We've got a group of care homes that wants a robot to serve drinks: a humanoid on wheels, with two arms, a friendly head and a screen on the chest. It drives up to a 720 mm table, picks up a cup and a bottle, pours, and hands the cup over. Staff are stretched and residents drink too little. They'd take 20 a year. I need the build cost under €40,000 each, and I don't want to put more than €20,000 into tooling.

It has to carry 1 kg in each hand, hold cups and bottles up to 80 mm across, and reach a cup 400 mm in from the table's edge. Top speed is 0.6 m/s. It must fit through doors with 800 mm clear, get over 10 mm sills and up 1:12 ramps, and not tip there with its arms out. Keep it under 1,550 mm tall so it doesn't loom over people in chairs, and under 75 kg so we can get it into a van. Three hours between charges. It's indoors, among slow and sometimes confused people, so no wires they can grab, and it has to notice people and stop. When someone hits the stop, the arms mustn't fall and the cup mustn't drop. One carer alone must then be able to free a trapped hand and push the robot away.

On our side there's the usual prototype and small-series shop: welding, a lathe and mills, sheet metal, printers for several plastics, a router, vacuum forming and an electronics bench. Outside we can get castings, mouldings, extrusions, gears, grinding, plating and paint. Buy in whatever is sensible.

## Design

**What pouring at a table asks**

The cup's middle stands about 790 mm above the floor. The hardest arm pose is straight out and level with 1 kg in the hand. The hardest pose for the base is both arms forward on a ramp. A 1:12 ramp slopes 4.8°.

**1. Six wheels that all stay down**

- Two driven wheels near the middle let the robot turn on the spot. Four casters give it a long stance.
- On a rigid base, the front and rear casters would lift the drive wheels at the foot of the ramp. With contacts at x = -170, 20 and 280, the lift is 190/12 × 260/450 = 9 mm, and drive is lost.
- So each drive wheel shares a rocker with its rear caster. The pivot lies 95 mm behind the axle. The wheel takes 165/260 = 63% of the pivot's load.
- A 10 mm sill asks 3.5° of the rocker, and it has 3.8° before the axle block meets the chassis.
- Up the ramp, 67.5 kg needs 67.5 × 9.81 / 12 = 55 N, or 2.1 Nm a wheel. Each gearmotor is rated at 10 Nm.

**2. A fixed waist and a heavy bottom**

- A lift or a waist joint would add mass high up. With the shoulders at 995 mm the arms reach the table without one.
- The chassis is 6.35 mm steel plate and carries the 6.5 kg battery. Above it a welded aluminium column, 80 × 80 × 3, carries the torso.
- Two loaded arms put about 60 Nm into the column. At its cable ports the section modulus is 17,100 mm³, so the stress is 3.5 MPa. Stiffness and easy welding set the size, not strength.

**3. Arms made for pouring**

- Each arm has six axes: shoulder pitch and roll, elbow, forearm twist, wrist bend and hand roll. The hand can tip a bottle while the arm keeps its place.
- Shoulder to grip is 250 + 182 + 110 + 131 + 164 = 837 mm. With the hand level and 205 mm below the shoulder, it reaches √(542² - 205²) + 295 = 797 mm forward. That is about 505 mm past the bumper.

**4. Three joint sizes with the wires inside**

- Bus servos are cheap, but they stall at 9 Nm. They suit the neck only.
- Each arm joint is a hollow module with a frameless motor, a strain wave reducer and a brake. Its cable runs through a sleeve in the middle, so none hangs outside.
- One size throughout would save variety. But the bought motor and reducer weigh 710 g in the shoulder size and 231 g in the wrist size. Three large ones beyond the elbow would add 1.4 kg, more than the payload.

| Joint | Needed, arm level (estimate) | Rated: motor × 101 × 0.73 | Reducer's limit |
|---|---|---|---|
| Shoulder | 30 Nm | 0.6 Nm gives 44 | 82 |
| Elbow | 16 Nm | 0.3 Nm gives 22 | 54 |
| Wrist | 5.05 Nm | 0.07 Nm gives 5.1 | 11 |

- The wrist has almost nothing to spare at its rating, and speeds up on its peak torque.
- Crossed roller bearings take the bending. The links are milled 6061-T6 with bored seats.

**5. A grip that outlasts the power**

- A worm gearmotor turns the thumb's gear, which turns an equal gear on the fingers. The two sides close alike and centre the cup.
- At 2.8 Nm the pads press with 2.8 / (2 × 0.074) = 19 N. With rubber at a friction of 0.6 they hold 23 N, against 9.8 N for 1 kg.
- The worm locks itself, so a power cut doesn't open the hand.

**6. Stopping, freeing and pushing away**

- The stop button opens two contactors in series. The brakes of all twelve arm joints and both wheels close.
- A second supply rail stays live. From it, a button behind each shoulder lifts that arm's brakes and opens its grip. A latching switch at the back frees the wheels.
- A blown main fuse or an empty pack would kill that rail. A small battery on the chassis, 24 V and 2.5 Ah, then feeds the release buttons, the wheels' switch and the safety relay. Their two outlets are fused at 5 A each, and at 10 A a full battery lasts 2.5 / 10 = 0.25 hours. It cuts itself off after 30 minutes, or it would run flat whenever the robot is switched off.
- The relay then outlives the rail, so it opens both contactors as soon as the rail dies. Otherwise the arms and wheels would have power again the moment the main switch is turned back on.
- A laser scanner and a floor sensor look ahead. Above 0.1 m/s the robot may only drive straight on over a clear floor.
- The bumper strips trip after 1.5 mm, or 3.5 mm at an edge, and go solid at 11 mm. That stroke only suits 0.1 m/s.

**7. A body without injection moulds**

- The arms and hands alone have 24 shells. Moulds for them would use up the tooling money several times over at 20 robots a year.
- The large cowl and torso shells are 3 mm ABS, thermoformed over tools from our router, and routed. Arm, hand and head shells are printed in resin with 2.4 mm walls.
- Printed shells carry no joint loads. Metal brackets do that.

**How the pieces are made**

- Laser-cut plate: chassis, deck, hip plate, shoulder beam and neck plate. The neck plate's two seats are bored afterwards in one set-up, since they set the gears' centres.
- Folded sheet: battery tray, clevises, bumper brackets, palms, neck fork and head frame. Bends keep to 1.5 times the sheet's thickness on the middle line.
- Milled 6061-T6: axle blocks, arm links and shoulder uprights.
- Turned: joint housings and flanges in aluminium, axles in C45, rotor shafts in 42CrMo4 with ground seats.
- Printed resin: arm, hand and head shells, trim, rails and ribs. Helmet halves and upper-arm shells are printed in parts and bonded, to suit our printer.
- Bought: reducers, motors, brakes, bearings, wheels, casters, sensors, computer, batteries and screws.

**Order of assembly**

1. Build joints, rockers, deck and neck on the bench.
2. Fit front casters, rails and column to the chassis, then rockers and deck. Slide the battery in from behind.
3. Add hips, shoulder beam, shoulder modules and neck.
4. Close the cowl, plug its leads through the rear hatch, and fit service panel and bumpers.
5. Fit the upper arms, torso shells and head, then forearms, wrists and hands.

For service, the back shell comes off with four screws. A joint module is exchanged whole, because its brake hub and encoders are bonded.

**Check against the brief**

| Target | Verdict |
|---|---|
| 1 kg in each hand | To be tested; the wrist is at its rating, and needs a lighter hand or a stronger motor |
| Pours and hands over the cup | To be tested; the hand rolls 135° each way |
| Cups to 80 mm | Met: the grip opens to 90 |
| 400 mm past the table's edge | Met: about 505 |
| 0.6 m/s | Met on the level: 460°/s on a 150 mm wheel; missed up a ramp with both arms at full load |
| 800 mm door | Met: about 600 wide with the arms straight and swung forward, base 550; straight down, the hands would meet the base |
| 10 mm sill | Rocker travel met; climbing to be tested: a front caster asks a push of 0.93 times its load, so the drive wheels' grip must be worked out |
| 1:12 ramp without tipping | To be tested; I estimate that it tips at 12° with loaded arms forward |
| Under 1,550 mm | Met: 1,400 |
| Under 75 kg | To be weighed; estimate 65.5, before the base is made steadier |
| Three hours | To be tested; 24 V × 30 Ah = 720 Wh allows a mean of 240 W at most, less the reserve for the release; the mean draw must be added up |
| No wires to grab | Met: all run inside shells and joints, or under the chassis behind the bumpers |
| Notices people and stops | To be tested for the wheels; missed for the arms: they still need a device that stops them before they hit a person |
| Arms and cup stay up after a stop | Met at rest: through the gears the brakes hold 0.6 × 101 = 60 Nm at shoulder and elbow and 10 Nm at the wrist, and the worms keep the grip; a stop in mid-swing is to be tested |
| One carer frees an arm and pushes it away | To be tested, also with the main fuse out; the small battery then leaves 15 to 30 minutes for it. The carer's other hand must bear the arm, up to 70 N |
| €40,000 each, €20,000 tooling | Not costed; formed and printed shells, laser-cut plate and folded sheet serve it, but a priced parts list, forming tools included, must show it |

**Weak spots: the first two must go before a robot meets a resident, the rest stay open**

- The stepped shell joints close to about 2 mm at the ends of their travel and can crush a finger. The release button frees it, but doesn't prevent it. The joints must change so that no gap can crush a finger, without loading the wrist, which has almost no torque to spare.
- A pull of about 70 N on both outstretched, loaded hands may tip the robot (estimate). It is no aid for standing up. The base must be made steady enough to withstand a resident who grabs hold, yet stay under 75 kg and keep the 400 mm of reach; that load is still to be worked out.
- The neck has no brakes, so the head can sink when the stop is pressed. Its tilt axis needs a brake or a balancing spring.
- The drive rail gives 30 A. Both arms at their rating take 29 A, so the controller serves the arms first and leaves the wheels the rest of the 30 A. With both arms at full load that is 1 A, and the robot hardly drives. The ramp alone takes 55 × 0.6 = 33 W, and 1 A gives 24 W: the supply must grow.

Joints that can't crush a finger and a base that withstands a grab are both missed so far: the model still has the stepped shell joints and the present base.

design.py (build123d, millimetres) builds the pieces and their assembly, and ends with product, the parts list, where each made piece names the folder of its shop programs. Its other words: bodies: what moves as one, the first standing still; joins: how the copies of a body hold; joints: a tree, each at 0 in the pose drawn; stops: copies that meet at the end of a range; couples: gears, screws, belts and cables; rolls: how it runs on the floor; cables: drawn only; order: each copy with the way it comes from, and how far; show: about six seconds of the product at work; along: threaded on before the wire is fixed; yearly: how many are made in a year; spec: the ratings, loads, sizes and flows of such a product; drives: what moves each axis; tools: tool points with their payload. Part 1 of 5:

FILE: design.py
"""Wheeled two-arm care robot. It faces -x; its left side is -y."""

import math
from contextlib import contextmanager
from functools import cache
from types import SimpleNamespace as Sizes

from build123d import *


# ---------------------------------------------------------------- fits and stock
SLIP, RACE_FIT, GLUE_FIT = 0.04, 0.01, 0.06  # on the diameter
LEAD_IN, END_FLOAT = 0.4, 0.25
# The wire sleeve is turned under its size and grows 0.025 by anodising; its bush, once pressed in, is 0.035 over that size. They run with 0.07 of play.
STEADY = Sizes(under=0.06, press=0.06, free_bore=0.1, shoulder=0.5)
# An output flange's dowel (m6) is pressed into its hole, which is reamed under size. It stands out alike on both sides, and has play in the reducer and in the link.
DOWEL = Sizes(length=12, press=0.01, play=0.1)
BUTT, BOND, SEAM, JOINT_GAP, BACKLASH = 0.06, 0.15, 0.5, 1.6, 0.12
SHELL_WALL, FORMED_WALL = 2.4, 3
CLEARANCE = {2.5: 2.9, 3: 3.4, 3.5: 3.9, 4: 4.5, 5: 5.5, 6: 6.6, 8: 9}
TAP_DRILL = {2.5: 2.05, 3: 2.5, 4: 3.3, 5: 4.2, 6: 5, 8: 6.8}
HEAD = {2.5: 4.5, 3: 5.5, 4: 7, 5: 8.5, 6: 10, 8: 13}  # ISO 4762
KEY = {2.5: 2, 3: 2.5, 4: 3, 5: 4, 6: 5, 8: 6}
PILOT = {2.9: 2.3, 3.5: 2.8}
BEARINGS = {"6801": (12, 21, 5), "6804": (20, 32, 7), "6806": (30, 42, 7), "6004": (20, 42, 12)}
BOARD = 1.6
FAR = 500

# ---------------------------------------------------------------- base cowl: half outlines from nose to tail, by height
COWL_ROWS = {
    80: [(-229, 0), (-231, 50), (-244, 100), (-265, 155), (-276, 213), (-251, 255), (-170, 265), (-40, 255), (120, 244), (245, 261), (316, 239), (336, 170), (329, 100), (336, 50), (339, 0)],
    135: [(-226, 0), (-226, 48), (-238, 98), (-261, 154), (-272, 209), (-247, 250), (-168, 260), (-40, 250), (120, 239), (243, 255), (311, 233), (330, 168), (324, 104), (332, 55), (335, 0)],
    180: [(-224, 0), (-219, 44), (-222, 92), (-251, 146), (-264, 198), (-238, 236), (-162, 244), (-38, 229), (112, 219), (226, 233), (291, 214), (306, 158), (308, 106), (327, 58), (332, 0)],
    215: [(-222, 0), (-213, 42), (-205, 86), (-232, 135), (-243, 180), (-218, 213), (-150, 220), (-36, 203), (102, 198), (205, 210), (266, 194), (281, 146), (290, 102), (321, 58), (329, 0)],
    250: [(-220, 0), (-208, 40), (-187, 78), (-198, 118), (-202, 152), (-181, 181), (-128, 190), (-32, 180), (90, 179), (181, 186), (238, 172), (253, 132), (265, 94), (304, 54), (316, 0)],
    285: [(-216, 0), (-203, 38), (-175, 70), (-176, 102), (-173, 132), (-153, 158), (-108, 168), (-28, 164), (78, 164), (157, 166), (209, 152), (225, 118), (230, 82), (238, 44), (241, 0)],
    320: [(-208, 0), (-194, 35), (-168, 62), (-168, 94), (-162, 123), (-141, 148), (-98, 159), (-25, 157), (66, 155), (134, 152), (181, 137), (197, 107), (202, 72), (204, 36), (205, 0)],
    355: [(-168, 0), (-160, 30), (-160, 58), (-166, 90), (-159, 120), (-138, 145), (-96, 156), (-25, 154), (55, 150), (112, 143), (153, 126), (171, 98), (176, 66), (178, 33), (178, 0)],
    395: [(-140, 0), (-143, 28), (-157, 56), (-163, 88), (-156, 118), (-136, 143), (-94, 154), (-25, 152), (42, 146), (88, 135), (122, 115), (139, 89), (145, 60), (147, 30), (147, 0)],
    435: [(-137, 0), (-141, 28), (-155, 56), (-161, 87), (-154, 117), (-134, 141), (-93, 152), (-25, 150), (32, 143), (72, 130), (100, 109), (114, 84), (120, 57), (122, 29), (122, 0)],
    550: [(-131, 0), (-135, 28), (-149, 55), (-155, 85), (-148, 114), (-130, 136), (-91, 146), (-25, 144), (30, 137), (68, 124), (95, 105), (108, 82), (114, 56), (116, 29), (116, 0)],
}
COWL_BOTTOM, COWL_TOP, COWL_GAP, TOE_GAP = 92, 530, 3, 9
COWL_SEAM = [(-187, 86), (-170, 190, 8), (-105, 222, 120), (-10, 272, 40), (-14, 536)]  # x, z, radius
LEG_OUTLINE = [(-300, 202), (-160, 202, 60), (-107, 229, 120), (-17, 277, 40), (-21, 528), (-300, 528)]
LEG_INNER_EDGE = [(168, 190), (140, 232, 60), (82, 290, 60), (78, 540)]  # y, z, radius
LEG_RELIEF = 2.4
SCANNER_SLOT = Sizes(z=297, width=100, height=24, back=-196)
KNEE_SLOT = Sizes(z=361, width=130, height=9, back=-142)
FLOOR_SENSOR = Sizes(nose=(24, 6, 22), case=(30, 20, 14), ears=(52, 3), bolts=42)  # it looks 10 to 40 degrees down, over the scanner's hump, at the floor from 300 before the toes
VENTS = [(60, 146, 384), (58, 150, 352), (60, 156, 314), (114, 143, 350), (142, 151, 317)]
PROBES = [(-32, 251, 120), (155, 243, 125), (214, 256, 104), (326, 212, 112)]
VENT_HOLE, PROBE_HOLE, PANEL_HOLE = 15, 11, 22.5  # IEC 60947-5-1 panel hole, 22.3 to 22.7
SERVICE_PANEL = Sizes(z=378, x=160, width=162, height=110, proud=6)
HATCH = Sizes(z=SERVICE_PANEL.z, width=124, height=70, pitch=38, screws=[(172, 71, 352), (139, 71, 403)], rivet=6, flange=0.8, seat=4)  # the opening under the service panel
RAIL_BOTTOM = 93
RAILS = {  # room (x0, x1, y0, y1), cut-out, screws into the chassis, screws through the cowl
    "Toe rail": Sizes(room=(-290, -194, 150, 280), feet=[(-241, 182), (-208, 238)], spots=[(-238, 259, 102), (-268, 172, 102)]),
    "Side rail": Sizes(room=(-124, 116, 208, 280), free=(-60, 99, 0, 233), feet=[(-95, 220), (106, 217)], spots=[(-112, 260, 102), (-6, 250, 102), (103, 242, 102)]),
    "Tail rail": Sizes(room=(282, 350, -75, 75), free=(0, 312, -35, 35), feet=[(293, -55), (293, 55)], spots=[(334, -55, 102), (334, 55, 102)]),
}
STAY = Sizes(room=(50, 76, 95, 160), bottom=468, foot=(63, 106), spot=(62, 132, 478))
FRONT_STAY = Sizes(room=(-160, -96, -13, 13), bottom=495, foot=(-107, 0), spot=(-133, 0, 505))

# ---------------------------------------------------------------- skirt: middle line of each strip (x, y, radius), with its outer face on the left
SKIRT_BOTTOM, SKIRT_HEIGHT, SKIRT_WALL, SKIRT_EDGE = 25, 60, 6, 3
SKIRTS = {
    "Front skirt": [(-266, -254), (-289, -208, 45), (-235, -62, 150), (-235, 62, 150), (-289, 208, 45), (-266, 254)],
    "Side skirt": [(-261, 258), (-222, 274, 70), (125, 250, 300), (268, 272, 80), (322, 242)],
    "Rear skirt": [(327, 237), (345, 190, 70), (345, -190, 70), (327, -237)],
}
# Buffers and switches by straight and share of its length: the front strip has one behind each toe, where it meets things first
SKIRT_MOUNTS = {"Front skirt": [(2, 0.5), (0, 0.31), (4, 0.69)], "Side skirt": [(1, 0.233), (2, 0.38)], "Rear skirt": [(1, 0.22), (1, 0.78)]}
BUMPER_Z = SKIRT_BOTTOM + SKIRT_HEIGHT / 2
SKIRT_BRACKET = Sizes(thick=4.76, width=36, reach=44, holes=(-23, -37), switch_y=9, switch_hole=8, trip=1.5, slot=(17, 5.4))
BUFFER = Sizes(width=18, height=24, thick=22, y=-7)
LUG = Sizes(width=30, height=16, thick=10, insert=(5, 4, 8))
GUIDE = Sizes(d=5, length=16, thread=4, thread_length=8, head=(9, 4), key=2.5)  # shoulder screw
GUIDE_Z = [BUMPER_Z + way * (SKIRT_HEIGHT - LUG.height) / 2 for way in (-1, 1)]
SKIRT_GAP = LUG.thick + GUIDE.length - SKIRT_BRACKET.thick

# ---------------------------------------------------------------- chassis and drive
CHASSIS_Z, CHASSIS_PLATE = 110, 6.35
CHASSIS_TOP = CHASSIS_Z + CHASSIS_PLATE
ROCKER_WAY = Sizes(front=-24, rear=56, y=122)  # the axle block rises into this notch with the gearmotor's screws, and stops on its rear edge
CHASSIS_OUTLINE = [(-208, 85, 20), (-249, 170, 20), (-249, 222, 12), (-237, 246, 12), (-196, 246, 12), (-182, 232, 12), (-54, 232, 4), (-54, 186, 6),
                   (ROCKER_WAY.front, 186, 4), (ROCKER_WAY.front, ROCKER_WAY.y, 6), (ROCKER_WAY.rear, ROCKER_WAY.y, 6), (ROCKER_WAY.rear, 186, 4), (94, 186, 6), (94, 230, 4), (270, 230, 20), (304, 195, 20)]
WHEEL = Sizes(d=150, rim=128, width=40, x=20, track=420, axle=20, key=6, key_length=28, key_depth=3.5)
AXLE_BLOCK = Sizes(y=135, length=50, width=80, below=32, above=31, seat=46, pilot=4, lip=36, motor_bolts=48)
# On each side the drive wheel and the rear caster share a rocker, so that all six wheels stay down. The drive wheel takes 63% of the pivot's load; a sill of 10 asks 3.5 degrees, a ramp of 1:12 asks 3.2.
ROCKER = Sizes(x=115, y=AXLE_BLOCK.y + AXLE_BLOCK.length / 2, z=58, heel=15, arm=9.53, bolts=(48, 30, 96))
PIVOT = Sizes(d=10, length=65, thread=8, thread_length=13, head=(16, 7), key=5)  # shoulder screw ISO 7379
PIVOT_BUSH = Sizes(d=15, length=16, flange=20, lip=2.5)  # ISO 2795
CLEVIS = Sizes(thick=4.76, width=30, below=14, bolts=(18, 34), relief=9.5)  # its cheeks leave the bushes 0.5 of end float
GEARMOTOR = Sizes(flange=62, plate=6, d=56, length=125, shaft=12, shaft_length=30, key=4, key_length=22, key_depth=2.5, key_z=16.5, keyway=7.8, run_out=29)  # keyseat DIN 6885 A 4 x 4
CASTER = Sizes(width=25, trail=25, plate=60, bolts=46)
FRONT_CASTER, REAR_CASTER = Sizes(name="Caster", d=75, height=CHASSIS_Z, x=-195, y=175), Sizes(name="Rear caster", d=63, height=85, x=255, y=ROCKER.y)
MOTOR_PORT, BUMPER_PORT, CABLE_PORT = (-45, 102), (235, 208), 25
BATTERY = Sizes(x=165, length=160, width=250, height=105, sheet=1.52, strap=40, bolt=143, pad=3, squeezed=2)
DECK_Z, DECK_PLATE, DECK_POST, DECK_WINDOW = 233, 4.76, 12, 128
DECK_TOP = DECK_Z + DECK_PLATE
DECK_OUTLINE = [(-200, 28, 5), (-140, 60, 10), (-140, 140, 15), (60, 160, 15), (124, 160, 10), (136, 134, 10), (210, 134, 15)]
DECK_POSTS = [(-110, -108), (-110, 108), (ROCKER.x, -149), (ROCKER.x, 149)]
FAN = Sizes(size=50, thick=15, bolts=40, places=[(172, -105), (172, 105)])
DISTRIBUTION = Sizes(length=96, width=72, bolts=(88, 64), lift=6, inlet=(38, 0), outlets=[(x, -20) for x in range(-30, 20, 16)], places=[(50, -108), (50, 108)])
UNIT_FOOT, UNIT_FLANGE, SOCKET = 11, 3, 6
UNITS = {  # length, width, height; x, y, turn
    "Computer": Sizes(size=(150, 112, 50), on="chassis", at=[(-142, 0, 90)], grams=1100, name="fanless computer 12 V 45 W with three CAN ports"),
    "Wheel driver": Sizes(size=(86, 54, 28), on="chassis", at=[(-85, -155, 0), (-85, 155, 0)], grams=220, name="brushless servo driver 24 V 15 A with brake output, CAN"),
    "Precharge resistor": Sizes(size=(50, 28, 16), on="chassis", at=[(25, -108, 0)], grams=35, name="aluminium-housed resistor 22 ohm, precharge for 24 V"),
    "Brake chopper": Sizes(size=(64, 44, 28), on="chassis", at=[(25, 108, 0)], grams=110, name="brake chopper for 24 V with its resistor of 3.3 ohm"),
    "Release battery": Sizes(size=(72, 40, 78), on="chassis", at=[(-166, -110, 0)], grams=500, name="buffer battery 24 V 2.5 Ah, 10 A, with charger, changeover and 30 minute cut-off"),
    "Base controller": Sizes(size=(100, 56, 24), on="deck", at=[(180, 0, 90)], grams=180, name="base controller 5 V with 8 sonar inputs and fan outputs, CAN"),
    "Converter 12 V": Sizes(size=(64, 44, 22), on="deck", at=[(-52, -112, 0)], grams=260, name="DC-DC converter 24 V to 12 V 10 A"),
    "Converter 5 V": Sizes(size=(64, 44, 22), on="deck", at=[(-52, 112, 0)], grams=200, name="DC-DC converter 24 V to 5 V 5 A"),
    "Safety relay": Sizes(size=(100, 56, 24), on="deck", at=[(-104, 0, 90)], grams=260, name="configurable two-channel safety relay 24 V with feedback loop and CAN"),
    "Contactor": Sizes(size=(50, 42, 40), on="deck", at=[(108, -45, 0), (108, 45, 0)], grams=320, name="DC contactor 24 V 60 A with mirror contact"),
    "Precharge relay": Sizes(size=(36, 22, 24), on="deck", at=[(-105, -78, 0)], grams=45, name="relay module 24 V 6 A with force-guided contacts"),
    "Main fuse": Sizes(size=(50, 22, 18), on="deck", at=[(108, 0, 0)], grams=50, name="MIDI fuse 40 A in its holder"),
}
SCANNER = Sizes(x=-170, size=48, base=45, head=40, height=72, bolts=36)

# ---------------------------------------------------------------- column and torso frame
COLUMN = Sizes(size=80, wall=3, foot=150, head=120, flange=9.53, foot_bolts=(62, 24), head_bolts=100, gusset=(32, 80, 4.76), way=60, port_z=310)
HIP_Z, HIP_PLATE = 531, 6.35
HIP_TOP = HIP_Z + HIP_PLATE
POST, POSTS = 20, [(x, y) for x in (-52, 42) for y in (-82, 82)]
BEAM_TOP, BEAM_PLATE = 940, 9.53
BEAM_Z = BEAM_TOP - BEAM_PLATE
BEAM_OUTLINE = [(-95, 90, 10), (-50, 122, 5), (50, 122, 5), (78, 70, 10)]
NECK_PLATE_Z, NECK_PLATE = 1048, 6.35
NECK_PLATE_OUTLINE = [(-50, 122, 5), (50, 122, 5), (50, 24, 8), (97, 20, 5)]
UPRIGHT = Sizes(width=100, bolts=76)
SPEAKER = Sizes(size=52, cone=46, bolts=42, places=[(-105, -45), (-105, 45)])
RIB = 14
RIBS = {  # room (x0, x1, half width), underside, screws into the frame
    "Lower chest rib": Sizes(room=(-220, -142, 108), z=HIP_TOP, feet=[(-156, -60), (-156, 60)], free=(-172, -100, 45)),
    "Upper chest rib": Sizes(room=(-220, -72, 108), z=BEAM_Z - RIB, feet=[(-83, -60), (-83, 60)], free=(-220, -100, 76)),
    "Lower back rib": Sizes(room=(82, 160, 70), z=HIP_TOP, feet=[(92, -55), (92, 55)], free=(60, 104, 20)),
    "Upper back rib": Sizes(room=(58, 160, 70), z=BEAM_Z - RIB, feet=[(68, -50), (68, 50)], free=(40, 88, 20)),
}
BACK_SCREW_Y = 32

# ---------------------------------------------------------------- torso shells: z, front, back, half width, fullness
TORSO_ROWS = [(515, -182, 114, 167, 3), (600, -193, 126, 177, 3), (700, -192, 114, 168, 3), (790, -183, 96, 157, 3.1), (880, -170, 103, 160, 3.3), (1000, -152, 116, 168, 3.5),
              (1050, -134, 113, 167, 3.5), (1085, -102, 99, 160, 3.2), (1103, -68, 76, 128, 2.6), (1111, -52, 54, 58, 2), (1130, -48, 48, 48, 2)]
TORSO_BOTTOM, TORSO_TOP = 539, 1113
TORSO_DRAFT = 3
SCREEN = Sizes(x=-172, z=895, lean=8.5, bezel=(142, 246), window=(128, 228), panel=(118, 206), view=(108, 180), display=(116, 196, 7), depth=18)
CAMERA_SLOT = Sizes(z=1058, width=86, height=22, front=-133, back=-110)
DEPTH_CAMERA = Sizes(x=-123, tilt=20, length=70, height=14, depth=10, bolts=45, wall=3)  # near flush and tilted down: it sees a table top from 310 ahead
HIP_DISC = Sizes(x=-31, z=653, d=52, y=180)
HIP_OUTLINE = [(-130, 540), (-130, 545), (-67, 548, 30), (-67, 689, 34), (-8, 689, 34), (48, 585, 30), (84, 566), (84, 540)]
STOP_BUTTON, RELEASE_BUTTON = (55, 870), (70, 985)  # y, z; a release button lies behind each shoulder

# ---------------------------------------------------------------- neck and head
TILT_Z = 1150
NECK = Sizes(bottom=1024, housing=50, flange=66, lip=3, circle=58, bore=20, tube=38, top=1100, screws=29, gear_z=1062, gear_width=12, teeth=48)
CIRCLIP = Sizes(root=28.6, width=1.6, end=5)  # DIN 471-30
SERVO = Sizes(width=34, back=45, nose=16, height=44, horn=26, horn_thick=4, pilot=30, recess=8, circle=19, face=[(x, y) for x in (-20, -40) for y in (-12, 12)], end=[(y, z) for y in (-10, 10) for z in (-8, -36)])
FORK = Sizes(thick=3.04, width=30, wing=34, wing_width=36, screw=28)
COLLAR = Sizes(ball=54, stem=43, top=1158)
HEAD_ROWS = [(1127, -62, 52, 50, 2.2), (1134, -98, 64, 68, 2.3), (1148, -123, 80, 83, 2.3), (1172, -141, 104, 98, 2.3), (1196, -147, 123, 107, 2.2), (1222, -137, 141, 113, 2.1),
             (1241, -131, 157, 116, 2.1), (1258, -129, 149, 116, 2.1), (1290, -127, 142, 113, 2.1), (1320, -121, 129, 104, 2.1), (1334, -124, 120, 98, 2.1), (1354, -113, 103, 85, 2.1),
             (1378, -82, 68, 59, 2), (1394, -44, 32, 30, 2), (1400, -12, 2, 6, 2)]
HEAD_BOTTOM, HEAD_SEAM = 1135, 8
FACE_OUTLINE = [(-170, 1120), (-64, 1120), (-62, 1172, 50), (-86, 1209, 6), (-70, 1245, 60), (-69, 1318, 25), (-100, 1333, 20), (-122, 1316), (-170, 1316)]
EAR = Sizes(x=10, z=1260, seat=98, y=118, floor=110, rim=92, disc=82, dome=13, ledge=3, port=(-20, 8), screws=(30, 30))
EYE = Sizes(x=-103, y=62, z=1254, turn=36, width=38, height=60, seat=-2, pane=1.5, ledge=2, dish=(45, 54), dish_at=(0, 14, 14))
MOUTH = Sizes(z=1135, width=110, height=24)  # an arch under the chin, which clears the shoulders when the head is bowed and turned
BAND = Sizes(x=-75, z=1383, slope=41, width=17, proud=3.5)
HEAD_FRAME = Sizes(thick=3.04, half=82, width=50, top=1286)
CAMERA = Sizes(x=-69, length=136, depth=20, height=24, bolts=40, base=120)

# ---------------------------------------------------------------- arms. In a link, -z points to the hand and x along its bending axis, rearward
SHOULDER_Y, SHOULDER_Z, SHOULDER_FACE = 240, 995, 90
UPPER_ARM, FOREARM, CUFF, WRIST = 250, 182, 110, 131
ARM_JOINTS = ("shoulder pitch", "shoulder roll", "elbow", "forearm twist", "wrist bend", "hand roll")
ARM_RANGES = ((-45, 150), (-10, 100), (0, 110), (-135, 135), (-90, 90), (-135, 135))  # from the hanging arm
POSE = {"left": (42, 29, 40, -19, 62, 54), "right": (111, 0, 52, -87, -64, 0)}
LINK_PLATE, LINK_FACE, RECESS = 12.7, 8, 1.5
TWIST_FACE, BEND_FACE, ROLL_FACE = -5, -29, -12  # output flanges of the three wrist modules
ARM_LAP, WRIST_LAP = 16, -14
RING = Sizes(d=112, seat=105.4, width=17)


def barrel(z, x0, x1, radius, fullness, way):
    """Rows that close a link round its joint's axis."""
    rows = []
    for angle in map(math.radians, (0, 25, 50, 70, 84)):
        half = (x1 - x0) / 2 * (1 - math.sin(angle) ** fullness) ** (1 / fullness)
        rows.append((z + way * radius * math.sin(angle), (x0 + x1) / 2 - half, (x0 + x1) / 2 + half, radius * math.cos(angle), fullness))
    return rows[::way]


LINK_ROWS = {  # z, front, back, half thickness, fullness
    "shoulder": [*barrel(0, -83, 91, 57, 4.5, -1), (40, -85, 92, 58, 4), (62, -90, 93, 64, 3), (76, -94, 95, 84, 2.2), (88, -97, 97, 97, 2), (128, -97, 97, 97, 2)],
    "upper arm": [*barrel(-UPPER_ARM, -84, 84, 54, 4.5, -1), (-190, -77, 73, 52, 4.2), (-135, -70, 63, 50, 4), (-70, -78, 74, 54, 4.2), *barrel(0, -83, 85, 57, 4.5, 1)],
    "forearm": [(-FOREARM - 6, -56, 56, 56, 2), (-FOREARM + 2, -56, 56, 56, 2), (-160, -59, 61, 56, 2.3), (-120, -66, 69, 55, 3), (-65, -76, 80, 54, 4), *barrel(0, -82, 86, 54, 4.5, 1)],
    "cuff": [*barrel(-CUFF, -68, 68, 49, 4, -1), (-60, -65, 64, 49, 3.4), (-28, -60, 59, 53, 2.5), (-2, -56, 56, 56, 2), (6, -56, 56, 56, 2)],
    "wrist": [(-WRIST - 6, -55, 55, 55, 2), (-108, -54, 54, 54, 2), (-82, -55, 55, 52, 2.3), (-52, -60, 58, 49, 3), *barrel(0, -70, 66, 49, 4, 1)],
    "hand": [(-134, -30, 54, 35, 4), (-131, -38, 61, 41, 4), (-120, -48, 64, 45, 4), (-92, -68, 62, 50, 3.6), (-60, -63, 58, 53, 2.8), (-33, -58, 56, 55, 2.3), (-19, -53.5, 53.5, 53.5, 2), (6, -53.5, 53.5, 53.5, 2)],
}
SHOULDER_DRUM, SHOULDER_HOLE = 121, 198
CLIP_SCREWS = {"upper arm": {"rear": (-27, 54, -68)}, "wrist": {"front": (-27, 48, -83), "rear": (24, 48, -91)}}  # on both flanks; the cable clips on their tips are not drawn
BOSS, BOSS_FLOOR, BOSS_WELL = 11, 4, 6.6


# ---------------------------------------------------------------- joint modules: output face at z = 0, motor below
def module(**given):
    m = Sizes(**given)
    m.ring_back = RING_FACE - m.ring
    m.mount = m.ring_back - FLANGE
    m.front_race = m.ring_back - 0.5 - m.motor.race[2]
    m.stator_front = m.front_race - 2.5
    m.stator_back = m.stator_front - m.stack
    m.end = m.stator_back - 0.5 - SHIELD_SPIGOT
    m.shield_back = m.end - m.motor.shield
    m.encoder = m.shield_back - m.motor.brake.length - 0.5
    m.board = m.end - m.motor.rim - m.motor.standoff
    return m


FLANGE, RING_FACE, SHIELD_SPIGOT, O_RING, LEAD_HOLE, LEAD_NOTCH, SLEEVE_END = 5, -8, 2.5, 1.5, 4.5, 8, -2.8
ENCODER = Sizes(hub=2.5, disc=4, track=7, ring=5.5, ring_width=2)  # depths behind the hub's face; the code track lies that far outside the sleeve
STANDOFF = Sizes(flats=4, stud=8, depth=7)
# Sockets on a driver board's outer face: motor and brake as (x, y, pitch, height when plugged); the bus enters and leaves at the rim, along x.
LARGE_SOCKETS = Sizes(motor=(-3, 21, 3, 17.5), brake=(-13, 9, 2, 8), inlet=8.7, outlet=-8.7, height=3.7, mouth=27, plug=35, peg=3, peg_back=4.6, peg_pitch=4.7)
SMALL_SOCKETS = Sizes(motor=(-3, 16.5, 2, 8), brake=(-9, 8, 2, 8), inlet=5, outlet=-5, height=3.5, mouth=22.7, plug=31, peg=1.7, peg_back=3.2, peg_pitch=5)
LARGE_BRAKE = Sizes(name="Brake", d=48, length=14, circle=41, disc=34, watts=5, torque=0.6, grams=(110, 15))
SMALL_BRAKE = Sizes(name="Wrist brake", d=36, length=10, circle=30, disc=23, watts=3, torque=0.1, grams=(48, 9))
LARGE = Sizes(name="Large", body=64, stator=50, rotor=31, hub=22, bearing="6804", race=BEARINGS["6804"], seat=19, press=0.04, tail=18, bore=16, sleeve=15, steady=10, circle=57, shield=6, rim=3, standoff=25,
              brake=LARGE_BRAKE, sockets=LARGE_SOCKETS, leads=20.5, phase=1.5, wire=5)
SMALL = Sizes(name="Small", body=50, stator=38, rotor=21, hub=14, bearing="6801", race=BEARINGS["6801"], seat=11, press=0.024, tail=11, bore=9, sleeve=8, steady=8, circle=43.5, shield=4, rim=4, standoff=18,
              brake=SMALL_BRAKE, sockets=SMALL_SOCKETS, leads=15.5, phase=1.2, wire=3.2)
BRAKE_LEAD = 1.2
# Rated torque is the motor's, times 101, at 73% efficiency; the peak is the reducer's limit for starting and stopping, and takes 7.5, 6.1 and 1.8 A of a bridge that gives 8.
SHOULDER = module(name="Shoulder", size=20, motor=LARGE, d=95, bolt=5, bolts=8, circle=85, screw=35, spigot=76, carrier=LINK_PLATE, ring=19, out=68, pitch=50, wave=8, out_bolt=5, out_bolts=6, out_circle=59, dowel=5,
                  stack=23, watts=100, torque=0.6, amps=4, rated=44, peak=82, speed=60, grams=(300, 190, 60, 115, 45))
ELBOW = module(name="Elbow", size=17, motor=LARGE, d=80, bolt=4, bolts=8, circle=73, screw=30, spigot=65, carrier=LINK_PLATE, ring=17, out=57, pitch=42, wave=7, out_bolt=4, out_bolts=6, out_circle=49.5, dowel=4,
               stack=16, watts=60, torque=0.3, amps=2.5, rated=22, peak=54, speed=75, grams=(210, 120, 40, 75, 30))
HAND = module(name="Wrist", size=11, motor=SMALL, d=63, bolt=3, bolts=6, circle=57, screw=25, spigot=51, carrier=8, ring=14, out=40, pitch=28, wave=5, out_bolt=3, out_bolts=4, out_circle=34, dowel=3,
              stack=15, watts=20, torque=0.07, amps=0.8, rated=5.1, peak=11, speed=90, grams=(110, 55, 12, 42, 12))  # the output's screws lie outside the teeth, and hold 22 Nm by friction
ROLL_X, ELBOW_X = LINK_FACE - SHOULDER.mount, LINK_FACE - ELBOW.mount

# Brackets: a cheek across x round a bending axis at z = axis, and a foot across z round the link's own axis
BRACKETS = {
    "shoulder": Sizes(width=76, axis=0, cheek=(ROLL_X - RECESS, ROLL_X + 10), foot=(SHOULDER_FACE - 10, SHOULDER_FACE + RECESS), on_cheek=(SHOULDER, "output"), on_foot=(SHOULDER, "output"),
                      root=2.3, way=66, inner=(30, 55), outer=(22, 68)),
    "forearm": Sizes(width=65, axis=0, cheek=(ELBOW_X - RECESS, ELBOW_X + 7.5), foot=(-FOREARM + TWIST_FACE - HAND.mount, -FOREARM + TWIST_FACE - HAND.mount + HAND.carrier),
                     on_cheek=(ELBOW, "output"), on_foot=(HAND, "housing"), root=2.3, way=-102, inner=(22, -54), outer=(18, -125)),
    "cuff": Sizes(width=65, axis=-CUFF, cheek=(BEND_FACE - HAND.mount, BEND_FACE - HAND.mount + HAND.carrier), foot=(TWIST_FACE - 6.5, TWIST_FACE + RECESS),
                  on_cheek=(HAND, "housing"), on_foot=(HAND, "output"), root=0.8, way=None, inner=(22, -CUFF + 43), outer=(22, -36)),
    "wrist": Sizes(width=65, axis=0, cheek=(BEND_FACE - 6.5, BEND_FACE + RECESS), foot=(-WRIST + ROLL_FACE - HAND.mount, -WRIST + ROLL_FACE - HAND.mount + HAND.carrier),
                   on_cheek=(HAND, "output"), on_foot=(HAND, "housing"), root=2.3, way=-58, inner=(22, -43), outer=(16, -80)),
}
CABLE_WAY, CUFF_WINDOW, CUFF_FOOT = 16, 30, HAND.out + 8
UPPER_LINK = Sizes(waist=56, window=(24, 50), inner=[(y, z) for z in (-92, -166) for y in (-18, 18)], outer=[(-20, -126), (20, -126)], seam=-60, butt=-192)
UPPER_SHELL = Sizes(screw=(3.5, 25), pilot=15, rib=2, brace=24, gusset=45, pin=3, pin_length=12, lug=(18, 7), pins=[(side * y, z) for y, z in ((42, -62), (45.5, -UPPER_ARM)) for side in (-1, 1)])
LINK_RIB = Sizes(thick=2, play=0.2, tongue=50, levels={"forearm": [-30, -92], "cuff": [-60]}, notch={"forearm": 17, "cuff": 44})

# ---------------------------------------------------------------- hand
PALM = Sizes(thick=3, half=27, width=68, end=-104, pivot_z=-92, bush=8, front=[(-22, -34), (22, -34)], rear=[(-24, -76), (24, -76)], seam=20)
GRIP = Sizes(teeth=40, pinion=20, width=8, hex=6, journal=5, finger=18, spacer=4.5, pad=(19, -72), pad_radius=14, pad_back=11, stroke=90, pin=4, pin_at=(6, -13))
GRIP_Y, PINION_Z = GRIP.teeth / 2, PALM.pivot_z + (GRIP.teeth + GRIP.pinion) / 2
GRIP_STOP = Sizes(angle=18.5, start=11.5, length=9, height=8)  # a lug on each flank of the thumb, which meets the palm's end just past the full stroke
GRIP_GAP = {"left": 82, "right": 48.8}
SADDLE = Sizes(d=GRIP.stroke, z=-120)  # a hollow in the hand's end, so that the pads reach the middle of a round cup
GRIP_MOTOR = Sizes(length=46, width=32, thick=22, nose=15, can=20, can_length=26, shaft=6, bolts=[(y, z) for y in (8, -24) for z in (-9, 9)])
FINGER_OUTLINE = [(-8, 8, 7), (-8, -5, 7), (15, -42, 12), (11, -58, 4), (11, -85, 1), (21, -85, 5), (26, -42, 25), (7, 8, 7)]
HAND_BOARD = Sizes(length=46, width=40, z=-46, bolts=(39, 33), lift=3, mouth=-19)
CUP = Sizes(top=90, bottom=70, height=146, corner=8, z=-183, lift=4)
BOTTLE = Sizes(d=50, length=88, cap=54, cap_length=26, z=-137)


# ================================================================ features
UP, DOWN = (Align.CENTER, Align.CENTER, Align.MIN), (Align.CENTER, Align.CENTER, Align.MAX)
FLIP = Rot(180, 0, 0)


def facing(origin, normal, x_dir=None):
    return Plane(origin, x_dir=x_dir, z_dir=normal).location


def point(frame, *local):
    return (frame * Pos(*local)).position


def heading(frame, *local):
    return point(frame, *local) - frame.position


def circle_of(d, count, start=0):
    return [(d / 2 * math.cos(a), d / 2 * math.sin(a)) for a in (math.radians(start + 360 * k / count) for k in range(count))]


def grid_of(length, width, x=0, y=0):
    return [(x + i * length / 2, y + k * width / 2) for i in (-1, 1) for k in (-1, 1)]


def both_sides(half):
    return [*half, *((x, -y, *r) for x, y, *r in half[::-1])]


def block(x0, x1, y0, y1, z0, z1):
    return Solid.make_box(abs(x1 - x0), abs(y1 - y0), abs(z1 - z0), Plane((min(x0, x1), min(y0, y1), min(z0, z1))))


def rod(d, start, way, length):
    return Solid.make_cylinder(d / 2, length, Plane(start, z_dir=way))


def rounded_corner(before, at, after, radius):
    """Start, middle and end of the arc that rounds a corner."""
    a, b = (before - at).normalized(), (after - at).normalized()
    half = math.acos(max(-1, min(1, a.dot(b)))) / 2
    return at + a * (radius / math.tan(half)), at + (a + b).normalized() * (radius / math.sin(half) - radius), at + b * (radius / math.tan(half))


def outline(corners):
    """A face through corners (u, v) or (u, v, radius)."""
    spots = [Vector(*c[:2]) for c in corners]
    runs = [rounded_corner(spots[k - 1], spots[k], spots[(k + 1) % len(spots)], c[2]) if len(c) > 2 else (spots[k],) for k, c in enumerate(corners)]
    edges = []
    for last, run in zip(runs[-1:] + runs, runs):
        edges += [Edge.make_line(last[-1], run[0])] + ([Edge.make_three_point_arc(*run)] if len(run) > 1 else [])
    return Face(Wire(edges))


def prism(corners, plane, start, end):
    return Solid.extrude(plane.offset(start).location * outline(corners), plane.z_dir * (end - start))


def window(width, height, radius, u=0, v=0):
    return [(u + i * width / 2, v + k * height / 2, radius) for i, k in ((-1, -1), (1, -1), (1, 1), (-1, 1))]


def strip(path, thick):
    """The corners of a bent strip's section, from its middle line."""
    spots = [complex(*c[:2]) for c in path]
    ways = [(b - a) / abs(b - a) for a, b in zip(spots, spots[1:])]
    sides = {1: [], -1: []}
    for spot, corner, a, b in zip(spots, path, ways[:1] + ways, ways + ways[-1:]):
        for side, corners in sides.items():
            p = spot + side * thick * 1j * (a + b) / abs(a + b) ** 2
            corners.append((p.real, p.imag, *(r - side * math.copysign(thick / 2, (b / a).imag) for r in corner[2:])))
    return sides[1] + sides[-1][::-1]


def turn(profile, mode=Mode.ADD):
    """Revolves corners (diameter, z) or (diameter, z, chamfer) about z."""
    spots, corners = [Vector(c[0] / 2, c[1]) for c in profile], []
    for k, (at, corner) in enumerate(zip(spots, profile)):
        corners += [at + (other - at).normalized() * corner[2] for other in (spots[k - 1], spots[(k + 1) % len(spots)])] if len(corner) > 2 else [at]
    revolve(Plane.XZ.location * outline([(p.X, p.Y) for p in corners]), Axis.Z, mode=mode)


def tube(outer, inner, z0, z1, mode=Mode.ADD):
    turn([(inner, z0), (outer, z0), (outer, z1), (inner, z1)], mode)


def drill(frame, spots, d, depth, mode=Mode.SUBTRACT):
    """Holes into the face whose normal is the frame's z."""
    with Locations(*(frame * Pos(*p) for p in spots)):
        Cylinder(d / 2, depth, align=DOWN, mode=mode)


def tap(frame, spots, d, depth):
    drill(frame, spots, d, depth)
    drill(frame, spots, TAP_DRILL[d], depth + 3)
    with Locations(*(frame * Pos(*p, -depth - 3) for p in spots)):
        Cone(0.1, TAP_DRILL[d] / 2, 0.3 * TAP_DRILL[d] - 0.06, align=DOWN, mode=Mode.SUBTRACT)


def bore_seat(frame, d, depth):
    drill(frame, [(0, 0)], d, depth)
    with Locations(frame):
        Cone(d / 2, d / 2 + LEAD_IN, LEAD_IN, align=DOWN, mode=Mode.SUBTRACT)


def gear_face(teeth):
    """Involute teeth of module 1 and 20 degrees, one of them on +x."""
    base, root, tip = teeth / 2 * math.cos(math.radians(20)), teeth / 2 - 1.25, teeth / 2 + 1
    involute = lambda r: math.tan(math.acos(base / r)) - math.acos(base / r)
    half = lambda r: (math.pi / 2 - BACKLASH) / teeth + involute(teeth / 2) - involute(max(r, base))
    at = lambda r, a: Vector(r * math.cos(a), r * math.sin(a))
    edges = []
    for k in range(teeth):
        a, step = 2 * math.pi * k / teeth, 2 * math.pi / teeth
        rise, fall = ([at(r, a + side * half(r)) for r in (root, teeth / 2, tip)] for side in (-1, 1))
        edges += [Edge.make_three_point_arc(*rise), Edge.make_three_point_arc(rise[2], at(tip, a), fall[2]), Edge.make_three_point_arc(*fall[::-1]), Edge.make_line(fall[0], at(root, a + step - half(root)))]
    return Face(Wire(edges))


# ================================================================ sculpted bodies, lofted through their rows
def eased(rows):
    """The rows with two handles between each pair, on curves that never overshoot them."""
    steps = [math.hypot(b[0] - a[0], max(abs(v - u) for u, v in zip(a[1:], b[1:]))) for a, b in zip(rows, rows[1:])]
    rates = [[(v - u) / h for u, v in zip(a, b)] for a, b, h in zip(rows, rows[1:], steps)]
    blend = lambda p, q, h, k: math.copysign(min(abs(p * k + q * h) / (h + k), 2 * abs(p), 2 * abs(q)), p) if p * q > 0 else 0
    slopes = [rates[0], *([blend(p, q, h, k) for p, q in zip(a, b)] for a, b, h, k in zip(rates, rates[1:], steps, steps[1:])), rates[-1]]
    out = []
    for a, b, p, q, h in zip(rows, rows[1:], slopes, slopes[1:], steps):
        out += [a, [u + s * h / 3 for u, s in zip(a, p)], [u - s * h / 3 for u, s in zip(b, q)]]
    return out + [rows[-1]]


def oval(z, x0, x1, half, fullness, widest=None):
    """A section of eight cubic arcs; fullness 2 is an ellipse, 5 nearly square."""
    widest = (x0 + x1) / 2 if widest is None else widest
    c = 2 ** (-1 / fullness)
    a, b = 0.265 + 1.45 * (c - 0.707), (1 - c) * (0.64 + 1.3 * (c - 0.707))
    quarter = [1, complex(1, a), complex(c + b, c - b), complex(c, c), complex(c - b, c + b), complex(a, 1)]
    return [Vector(widest + p.real * (x1 - widest if p.real > 0 else widest - x0), half * p.imag, z) for p in (q * 1j**k for k in range(4) for q in quarter)]


def cowl_section(z, *sizes):
    half = [complex(x, -y) for x, y in zip(sizes[::2], sizes[1::2])]
    ring = half + [p.conjugate() for p in half[-2:0:-1]]
    n = len(ring)
    ways = [(ring[(k + 1) % n] - ring[k - 1]) * 2 / 3 - (ring[(k + 2) % n] - ring[k - 2]) / 12 for k in range(n)]
    return [Vector(p.real, p.imag, z) for k in range(n) for p in (ring[k], ring[k] + ways[k] / 3, ring[(k + 1) % n] - ways[(k + 1) % n] / 3)]


@cache
def sections(name):
    if name == "cowl":
        return [cowl_section(*r) for r in eased([(z, *(v for p in half for v in p)) for z, half in COWL_ROWS.items()])]
    if name in ("chest", "back"):
        lean = math.tan(math.radians(TORSO_DRAFT)) * (1 if name == "chest" else -1)
        low, high, half = TORSO_ROWS[0][0], TORSO_ROWS[-1][0], TORSO_ROWS[3][3]
        drafted = lambda p: Vector(p.X, p.Y * (1 + lean * p.X / half), p.Z + lean * p.X * (2 * p.Z - low - high) / (high - low))
        return [[drafted(p) for p in oval(*r, widest=0)] for r in eased(TORSO_ROWS)]
    return [oval(*r) for r in eased(HEAD_ROWS if name == "head" else LINK_ROWS[name])]


@cache
def body(name, inset=0):
    """The solid through a body's sections, smaller all round by inset."""
    net, rings = sections(name), []
    n = len(net[0])
    for i, ring in enumerate(net):
        below, above = net[max(i - 1, 0)], net[min(i + 1, len(net) - 1)]
        ring = [p - (ring[(k + 1) % n] - ring[k - 1]).cross(above[k] - below[k]).normalized() * inset for k, p in enumerate(ring)]
        if i in (0, len(net) - 1):
            normal = (net[i][n // 4] - net[i][0]).cross(net[i][n // 2] - net[i][0]).normalized()
            level = sum(p.dot(normal) for p in ring) / n
            ring = [p + normal * (level - p.dot(normal)) for p in ring]
        rings.append(ring + ring[:1])
    sides = [Face.make_bezier_surface([r[k : k + 4] for r in rings[i : i + 4]]) for i in range(0, len(rings) - 1, 3) for k in range(0, n, 3)]
    ends = [Face(Wire([Edge.make_bezier(*r[k : k + 4]) for k in range(0, n, 3)])) for r in (rings[0], rings[-1])]
    return Solid(Shell(sides + ends))


@cache
def on_skin(name, x, y, z):
    """The frame on a body's surface nearest to x, y, z: its z points outward, its x is level."""
    net = [[(complex(p.X, p.Y), p.Z) for p in ring + ring[:1]] for ring in sections(name)]
    weights = lambda t: ((1 - t) ** 3, 3 * t * (1 - t) ** 2, 3 * t * t * (1 - t), t**3)
    around, along = len(net[0]) // 3, len(net) // 3

    def at(u, v):
        u, v = u % around, min(max(v, 0), along - 1e-9)
        terms = [(a * b, net[3 * int(v) + i][3 * int(u) + k]) for i, a in enumerate(weights(v % 1)) for k, b in enumerate(weights(u % 1))]
        flat = sum(w * p[0] for w, p in terms)
        return flat.real, flat.imag, sum(w * p[1] for w, p in terms)

    miss = lambda uv: math.dist(at(*uv), (x, y, z))
    u, v = min(((i / 2, k + 0.5) for i in range(2 * around) for k in range(along)), key=miss)
    for step in (0.5 * 0.7**k for k in range(20)):
        u, v = min(((u + i * step, v + k * step) for i in (-1, 0, 1) for k in (-1, 0, 1)), key=miss)
    spot = Vector(at(u, v))
    normal = (Vector(at(u + 1e-3, v)) - spot).cross(Vector(at(u, v + 1e-3)) - spot).normalized()
    return facing(spot, normal, Vector(0, 0, 1).cross(normal))


def largest(shape):
    return max(shape.solids(), key=lambda s: s.volume)


def on_bed(solid, bed):
    """A piece turned the way it lies on the printer's bed."""
    with BuildPart() as piece:
        add(solid.transform_shape(Matrix(bed.wrapped.Transformation())))
    return piece.part


# ================================================================ base shells
HELMET_BED, SHELL_BED = Rot(Y=37.5), {("shoulder", "front"): Rot(Z=90) * Rot(Y=17)}


def cowl_spots(spots, sides=(-1, 1)):
    return [on_skin("cowl", x, side * y, z) for side in sides for x, y, z in spots]


def panel_frame():
    return on_skin("cowl", SERVICE_PANEL.x, 0, SERVICE_PANEL.z)


def panel_ports():
    """Main switch, freewheel switch and charge socket."""
    return [panel_frame() * Pos(k * HATCH.pitch, 0, SERVICE_PANEL.proud) for k in (-1, 0, 1)]


def cowl_holes(half):
    """Frame and diameter of each drilled hole."""
    if half == "front":
        return [(f, 4) for f in cowl_spots(RAILS["Toe rail"].spots) + cowl_spots([FRONT_STAY.spot], (1,))]
    screws = cowl_spots([*RAILS["Side rail"].spots, STAY.spot]) + cowl_spots(RAILS["Tail rail"].spots, (1,))
    return [*((f, 4) for f in screws), *((f, VENT_HOLE) for f in cowl_spots(VENTS)), *((f, PROBE_HOLE) for f in cowl_spots(PROBES)), *((f, HATCH.rivet) for f in cowl_spots(HATCH.screws))]


def cowl_edge(half):
    edges, way = strip(COWL_SEAM, COWL_GAP), -1 if half == "front" else 1
    edge = edges[: len(COWL_SEAM)] if half == "front" else edges[len(COWL_SEAM) :][::-1]
    return [(x + way * (TOE_GAP - COWL_GAP) / 2, *rest) for x, *rest in edge[:2]] + edge[2:]


def slot_outline(slot, less=0):
    return window(slot.width - 2 * less, slot.height - 2 * less, min(7, slot.height / 2 - 0.1) - less, 0, slot.z)


@cache
def cowl_shell():
    with BuildPart() as shell:
        add(body("cowl"))
        add(block(-FAR, FAR, -FAR, FAR, COWL_BOTTOM, COWL_TOP), mode=Mode.INTERSECT)
        add(body("cowl", FORMED_WALL), mode=Mode.SUBTRACT)
    return shell.part


def make_cowl(half):
    edge, far = cowl_edge(half), -FAR if half == "front" else FAR
    with BuildPart() as cowl:
        add(cowl_shell())
        add(prism([*edge, (far, edge[-1][1]), (far, edge[0][1])], Plane.XZ, -FAR, FAR), mode=Mode.INTERSECT)
        if half == "front":
            add([prism(slot_outline(slot), Plane.YZ, -FAR, 0) for slot in (SCANNER_SLOT, KNEE_SLOT)], mode=Mode.SUBTRACT)
        else:
            add(prism(slot_outline(HATCH), Plane.YZ, 0, FAR), mode=Mode.SUBTRACT)
        add([rod(d, point(f, 0, 0, 6), heading(f, 0, 0, -1), 14) for f, d in cowl_holes(half)], mode=Mode.SUBTRACT)
    return cowl.part


@cache
def leg_panel():
    with BuildPart() as panel:
        add(body("cowl", -LEG_RELIEF))
        add(prism(LEG_OUTLINE, Plane.XZ, -FAR, 0) & prism([*LEG_INNER_EDGE, (FAR, LEG_INNER_EDGE[-1][1]), (FAR, LEG_INNER_EDGE[0][1])], Plane.YZ, -FAR, FAR), mode=Mode.INTERSECT)
        add(body("cowl", -BOND), mode=Mode.SUBTRACT)
    return largest(panel.part)


def make_leg_panel(side):
    with BuildPart() as panel:
        add(leg_panel())
        if side < 0:
            mirror(about=Plane.XZ, mode=Mode.REPLACE)
    return panel.part


def make_rail(name, side=1):
    """Carries the cowl's rim under the chassis"""
    rail = RAILS[name]
    with BuildPart() as piece:
        add(block(*rail.room, RAIL_BOTTOM, CHASSIS_Z))
        if name == "Toe rail":  # it lies round the toe's bumper bracket
            b, toe = SKIRT_BRACKET, skirt_mounts("Front skirt")[-1]
            add([toe * block(-b.reach, 0.5, -b.width / 2 - 0.5, b.width / 2 + 0.5, -FAR, FAR), toe * block(-FAR, 1 - b.reach, -FAR, FAR, -FAR, FAR)], mode=Mode.SUBTRACT)
        else:
            add(block(*rail.free, 0, FAR), mode=Mode.SUBTRACT)
        add(body("cowl", FORMED_WALL + 0.05), mode=Mode.INTERSECT)
        drill(Pos(Z=CHASSIS_Z), rail.feet, PILOT[3.5], 20)
        for frame in cowl_spots(rail.spots, (1,)):
            drill(frame, [(0, 0)], PILOT[3.5], 15)
        if side < 0:
            mirror(about=Plane.XZ, mode=Mode.REPLACE)
    return piece.part


def make_pedestal_stay(side):
    """Steadies the top of the cowl under the hip plate"""
    with BuildPart() as stay:
        add(block(*STAY.room, STAY.bottom, HIP_Z))
        add(prism([(0, HIP_Z - 16), (STAY.room[2], HIP_Z - 16), (STAY.room[2] + 20, STAY.bottom - 1), (0, STAY.bottom - 1)], Plane.YZ, 0, FAR), mode=Mode.SUBTRACT)
        add(body("cowl", FORMED_WALL + 0.05), mode=Mode.INTERSECT)
        drill(Pos(Z=HIP_Z), [STAY.foot], PILOT[3.5], 13)
        drill(on_skin("cowl", *STAY.spot), [(0, 0)], PILOT[3.5], 15)
        if side < 0:
            mirror(about=Plane.XZ, mode=Mode.REPLACE)
    return stay.part


def make_front_stay():
    """Holds the top of the front cowl between the legs"""
    with BuildPart() as stay:
        add(block(*FRONT_STAY.room, FRONT_STAY.bottom, HIP_Z))
        add(body("cowl", FORMED_WALL + 0.05), mode=Mode.INTERSECT)
        drill(Pos(Z=HIP_Z), [FRONT_STAY.foot], PILOT[3.5], 13)
        drill(on_skin("cowl", *FRONT_STAY.spot), [(0, 0)], PILOT[3.5], 15)
    return stay.part


def make_scanner_visor():
    with BuildPart() as visor:
        add(prism(slot_outline(SCANNER_SLOT, BOND), Plane.YZ, -FAR, SCANNER.x))
        add(body("cowl", -1), mode=Mode.INTERSECT)
        add(prism(slot_outline(SCANNER_SLOT, 5), Plane.YZ, -FAR, 0), mode=Mode.SUBTRACT)
        drill(Pos(Z=FAR), [(SCANNER.x + 20, 0)], 2 * (SCANNER.x + 20 - SCANNER_SLOT.back), FAR)
    return visor.part


def floor_sensor_frame():
    """On the knee visor's back; the sensor looks along z."""
    return facing((KNEE_SLOT.back, 0, KNEE_SLOT.z), (-1, 0, 0), (0, -1, 0))

def make_knee_visor():
    width, height, _ = FLOOR_SENSOR.nose
    with BuildPart() as visor:
        add(prism(slot_outline(KNEE_SLOT, BOND), Plane.YZ, -FAR, KNEE_SLOT.back))
        add(body("cowl", -1), mode=Mode.INTERSECT)
        add(prism(window(width + 2 * BOND, height + 2 * BOND, 1), Plane(floor_sensor_frame()), 0, FAR), mode=Mode.SUBTRACT)
        drill(floor_sensor_frame() * FLIP, circle_of(FLOOR_SENSOR.bolts, 2), PILOT[2.9], 9)
    return visor.part


def make_service_panel():
    """It is screwed over the hatch, through which a hand reaches the fuses and the plugs of the cowl's probes."""
    s, face = SERVICE_PANEL, Plane(panel_frame())
    pad = window(3 * HATCH.pitch, HATCH.pitch, 6)
    with BuildPart() as panel:
        add(prism(window(s.width, s.height, 14), face, -12, s.proud))
        fillet(panel.faces().sort_by(Axis(face.origin, face.z_dir))[-1].edges(), 2)
        add(body("cowl", -BOND), mode=Mode.SUBTRACT)
        add(prism(pad, face, 0, 3))
        add(prism(pad, face, -12, 0), mode=Mode.SUBTRACT)
        for port in panel_ports():
            drill(port, [(0, 0)], PANEL_HOLE, s.proud)
        for frame in cowl_spots(HATCH.screws):
            drill(frame * Pos(Z=HATCH.seat + 12), [(0, 0)], HEAD[4] + 1, 12)
            drill(frame * Pos(Z=HATCH.seat), [(0, 0)], CLEARANCE[4], HATCH.seat)
            drill(frame * Pos(Z=HATCH.flange + 0.1), [(0, 0)], HATCH.rivet + 4, 3)
    return panel.part


def make_skirt(name):
    with BuildPart() as skirt:
        extrude(outline(strip(SKIRTS[name], SKIRT_WALL)), SKIRT_HEIGHT / 2, both=True)
        outer = [face for face in skirt.faces() if face.normal_at().dot(face.center().normalized()) > 0.5 and face.area > 1.1 * SKIRT_WALL * SKIRT_HEIGHT]
        fillet([edge for face in outer for edge in face.edges().filter_by(Axis.Z, reverse=True)], SKIRT_EDGE)
    return skirt.part


def skirt_bracket_path():
    b = SKIRT_BRACKET
    return [(-b.reach, -b.thick / 2), (-b.thick / 2, -b.thick / 2, 1.5 * b.thick), (-b.thick / 2, SKIRT_BOTTOM - CHASSIS_Z)]


def make_skirt_bracket():
    b = SKIRT_BRACKET
    with BuildPart() as bracket:
        add(prism(strip(skirt_bracket_path(), b.thick), Plane.XZ, -b.width / 2, b.width / 2))
        drill(Pos(), [(x, 0) for x in b.holes], CLEARANCE[4], b.thick)
        drill(across(0, 1), [(b.switch_y, BUMPER_Z - CHASSIS_Z)], b.switch_hole + 0.2, b.thick)
        with BuildSketch(Plane.YZ):
            with Locations(*((0, z - CHASSIS_Z) for z in GUIDE_Z)):
                SlotOverall(*b.slot)
        extrude(amount=-b.thick, mode=Mode.SUBTRACT)
    return bracket.part


def make_skirt_lug():
    """Solvent-welded to the strip: it takes a guide screw's insert, and ends the stroke on the bracket"""
    with BuildPart() as lug:
        add(prism(window(LUG.width, LUG.height, 2), Plane.XY, -LUG.thick, 0))
        drill(Pos(), [(0, 0)], LUG.insert[0], LUG.thick)
    return lug.part


def make_skirt_buffer():
    with BuildPart() as buffer:
        Box(BUFFER.width, BUFFER.height, BUFFER.thick, align=UP)
    return buffer.part


# ================================================================ torso shells
def screen_frame():
    lean = math.radians(SCREEN.lean)
    return facing((SCREEN.x, 0, SCREEN.z), (-math.cos(lean), 0, math.sin(lean)), (0, -1, 0))


def back_screws(rib):
    return [on_skin("back", 110, side * BACK_SCREW_Y, RIBS[rib].z + RIB / 2 + 1.5) for side in (-1, 1)]


def back_buttons():
    """The stop button, and the left and the right arm's release button."""
    y, z = RELEASE_BUTTON
    return [on_skin("back", 100, *spot) for spot in (STOP_BUTTON, (-y, z), (y, z))]


def back_holes():
    return [*((f, 4) for rib in ("Lower back rib", "Upper back rib") for f in back_screws(rib)), *((f, PANEL_HOLE) for f in back_buttons())]


def screen_opening(less=0):
    return window(SCREEN.window[0] - 2 * less, SCREEN.window[1] - 2 * less, 8 - less, 0, SCREEN.z)


def make_torso_shell(half):
    with BuildPart() as shell:
        add(body(half))
        add(block(*((-FAR, -SEAM) if half == "chest" else (SEAM, FAR)), -FAR, FAR, TORSO_BOTTOM, TORSO_TOP), mode=Mode.INTERSECT)
        add(body(half, FORMED_WALL), mode=Mode.SUBTRACT)
        add(rod(SHOULDER_HOLE, (0, -FAR, SHOULDER_Z), (0, 1, 0), 2 * FAR), mode=Mode.SUBTRACT)
        if half == "chest":
            add([prism(opening, Plane.YZ, -FAR, 0) for opening in (screen_opening(), slot_outline(CAMERA_SLOT))], mode=Mode.SUBTRACT)
        else:
            add([rod(d, point(f, 0, 0, 6), heading(f, 0, 0, -1), 14) for f, d in back_holes()], mode=Mode.SUBTRACT)
    return shell.part


def make_rib(name):
    rib, half = RIBS[name], name.split()[1]
    with BuildPart() as piece:
        add(block(*rib.room[:2], -rib.room[2], rib.room[2], rib.z, rib.z + RIB))
        add(block(*rib.free[:2], -rib.free[2], rib.free[2], rib.z, rib.z + RIB), mode=Mode.SUBTRACT)
        add(body(half, FORMED_WALL + 0.05), mode=Mode.INTERSECT)
        drill(Pos(Z=rib.z + RIB), rib.feet, CLEARANCE[4], RIB)
        for frame in back_screws(name) if half == "back" else ():
            drill(frame, [(0, 0)], PILOT[3.5], 15)
    return piece.part


def make_screen_bezel():
    s, face = SCREEN, Plane(screen_frame())
    with BuildPart() as bezel:
        add(prism(window(*s.bezel, 14), face, -14, 0))
        fillet(bezel.faces().sort_by(Axis.X)[0].edges(), 2)
        add(body("chest", -BOND), mode=Mode.SUBTRACT)
        add(prism(screen_opening(0.4), Plane.YZ, -FAR, 0) & prism(window(FAR, FAR, 1), face, -s.depth, -1))
        add(prism(window(s.panel[0] + 0.6, s.panel[1] + 0.6, 6.3), face, -2, 1), mode=Mode.SUBTRACT)
        add(prism(window(*s.view, 2), face, -s.depth, 0), mode=Mode.SUBTRACT)
        add(prism(window(s.display[0] + 0.6, s.display[1] + 0.6, 1), face, -s.depth - 1, -5), mode=Mode.SUBTRACT)
    return bezel.part


def make_chest_panel():
    with BuildPart() as panel:
        with BuildSketch():
            RectangleRounded(*SCREEN.panel, 6)
        extrude(amount=2)
    return panel.part


def depth_camera_frame():
    """On the camera's back; it looks along z."""
    c, tilt = DEPTH_CAMERA, math.radians(DEPTH_CAMERA.tilt)
    return facing((c.x, 0, CAMERA_SLOT.z), (-math.cos(tilt), 0, -math.sin(tilt)), (0, -1, 0)) * Pos(Z=-c.depth / 2)


def depth_camera_holes():
    return circle_of(DEPTH_CAMERA.bolts, 2)


def make_camera_hood():
    slot, c, seat = CAMERA_SLOT, DEPTH_CAMERA, depth_camera_frame()
    with BuildPart() as hood:
        add(prism(slot_outline(slot, BOND), Plane.YZ, slot.front, slot.back))
        fillet(hood.faces().sort_by(Axis.X)[0].edges(), 1)
        add(prism(window(c.length + 2, slot.height - 4.6, 3, 0, slot.z), Plane.YZ, -FAR, 0) & seat * block(-FAR, FAR, -FAR, FAR, 0, FAR), mode=Mode.SUBTRACT)
        add(prism(window(13, 7, 3), Plane(seat), -20, 0), mode=Mode.SUBTRACT)
        drill(seat, depth_camera_holes(), CLEARANCE[3], c.wall)
        drill(seat * Pos(Z=-c.wall), depth_camera_holes(), BOSS_WELL, 20)
    return hood.part


@cache
def hip_cover(half):
    disc, way = HIP_DISC, -1 if half == "chest" else 1
    with BuildPart() as cover:
        add(prism(HIP_OUTLINE, Plane.XZ, -FAR, -100) & block(way * SEAM, way * FAR, 0, FAR, 0, 2 * FAR))
        add(body(half, -SHELL_WALL), mode=Mode.INTERSECT)
        if half == "chest":
            add(rod(disc.d + 6, (disc.x, disc.y, disc.z), (0, -1, 0), 20))
            drill(facing((disc.x, disc.y, disc.z), (0, 1, 0)), [(0, 0)], disc.d + 0.3, 2)
        add(body(half, -BOND), mode=Mode.SUBTRACT)
    return cover.part


def make_hip_cover(half, side):
    """It parts at the torso's seam, so that the back comes off"""
    with BuildPart() as cover:
        add(hip_cover(half))
        if side < 0:
            mirror(about=Plane.XZ, mode=Mode.REPLACE)
    return cover.part


def make_hip_disc():
    with BuildPart() as disc:
        Cylinder(HIP_DISC.d / 2, 4, align=UP)
        fillet(disc.edges().sort_by(Axis.Z)[-1], 1.8)
    return disc.part


# ================================================================ head shells
def ear_frame(side, y):
    return facing((EAR.x, side * y, EAR.z), (0, side, 0), (1, 0, 0))


def eye_frame(side):
    turned = math.radians(EYE.turn)
    normal = Vector(-math.cos(turned), side * math.sin(turned), 0)
    return facing((EYE.x, side * EYE.y, EYE.z), normal, Vector(0, 0, 1).cross(normal))


def eye_rod(frame, more, z0, z1):
    rim = Wire([Edge.make_ellipse(EYE.width / 2 + more, EYE.height / 2 + more)])
    return frame * Pos(Z=z0) * Solid.extrude(Face(rim), (0, 0, z1 - z0))


def eye_outline(more=0):
    more += EYE.ledge
    return window(EYE.width + 2 * more, EYE.height + 2 * more, EYE.width / 2 + more - 1)
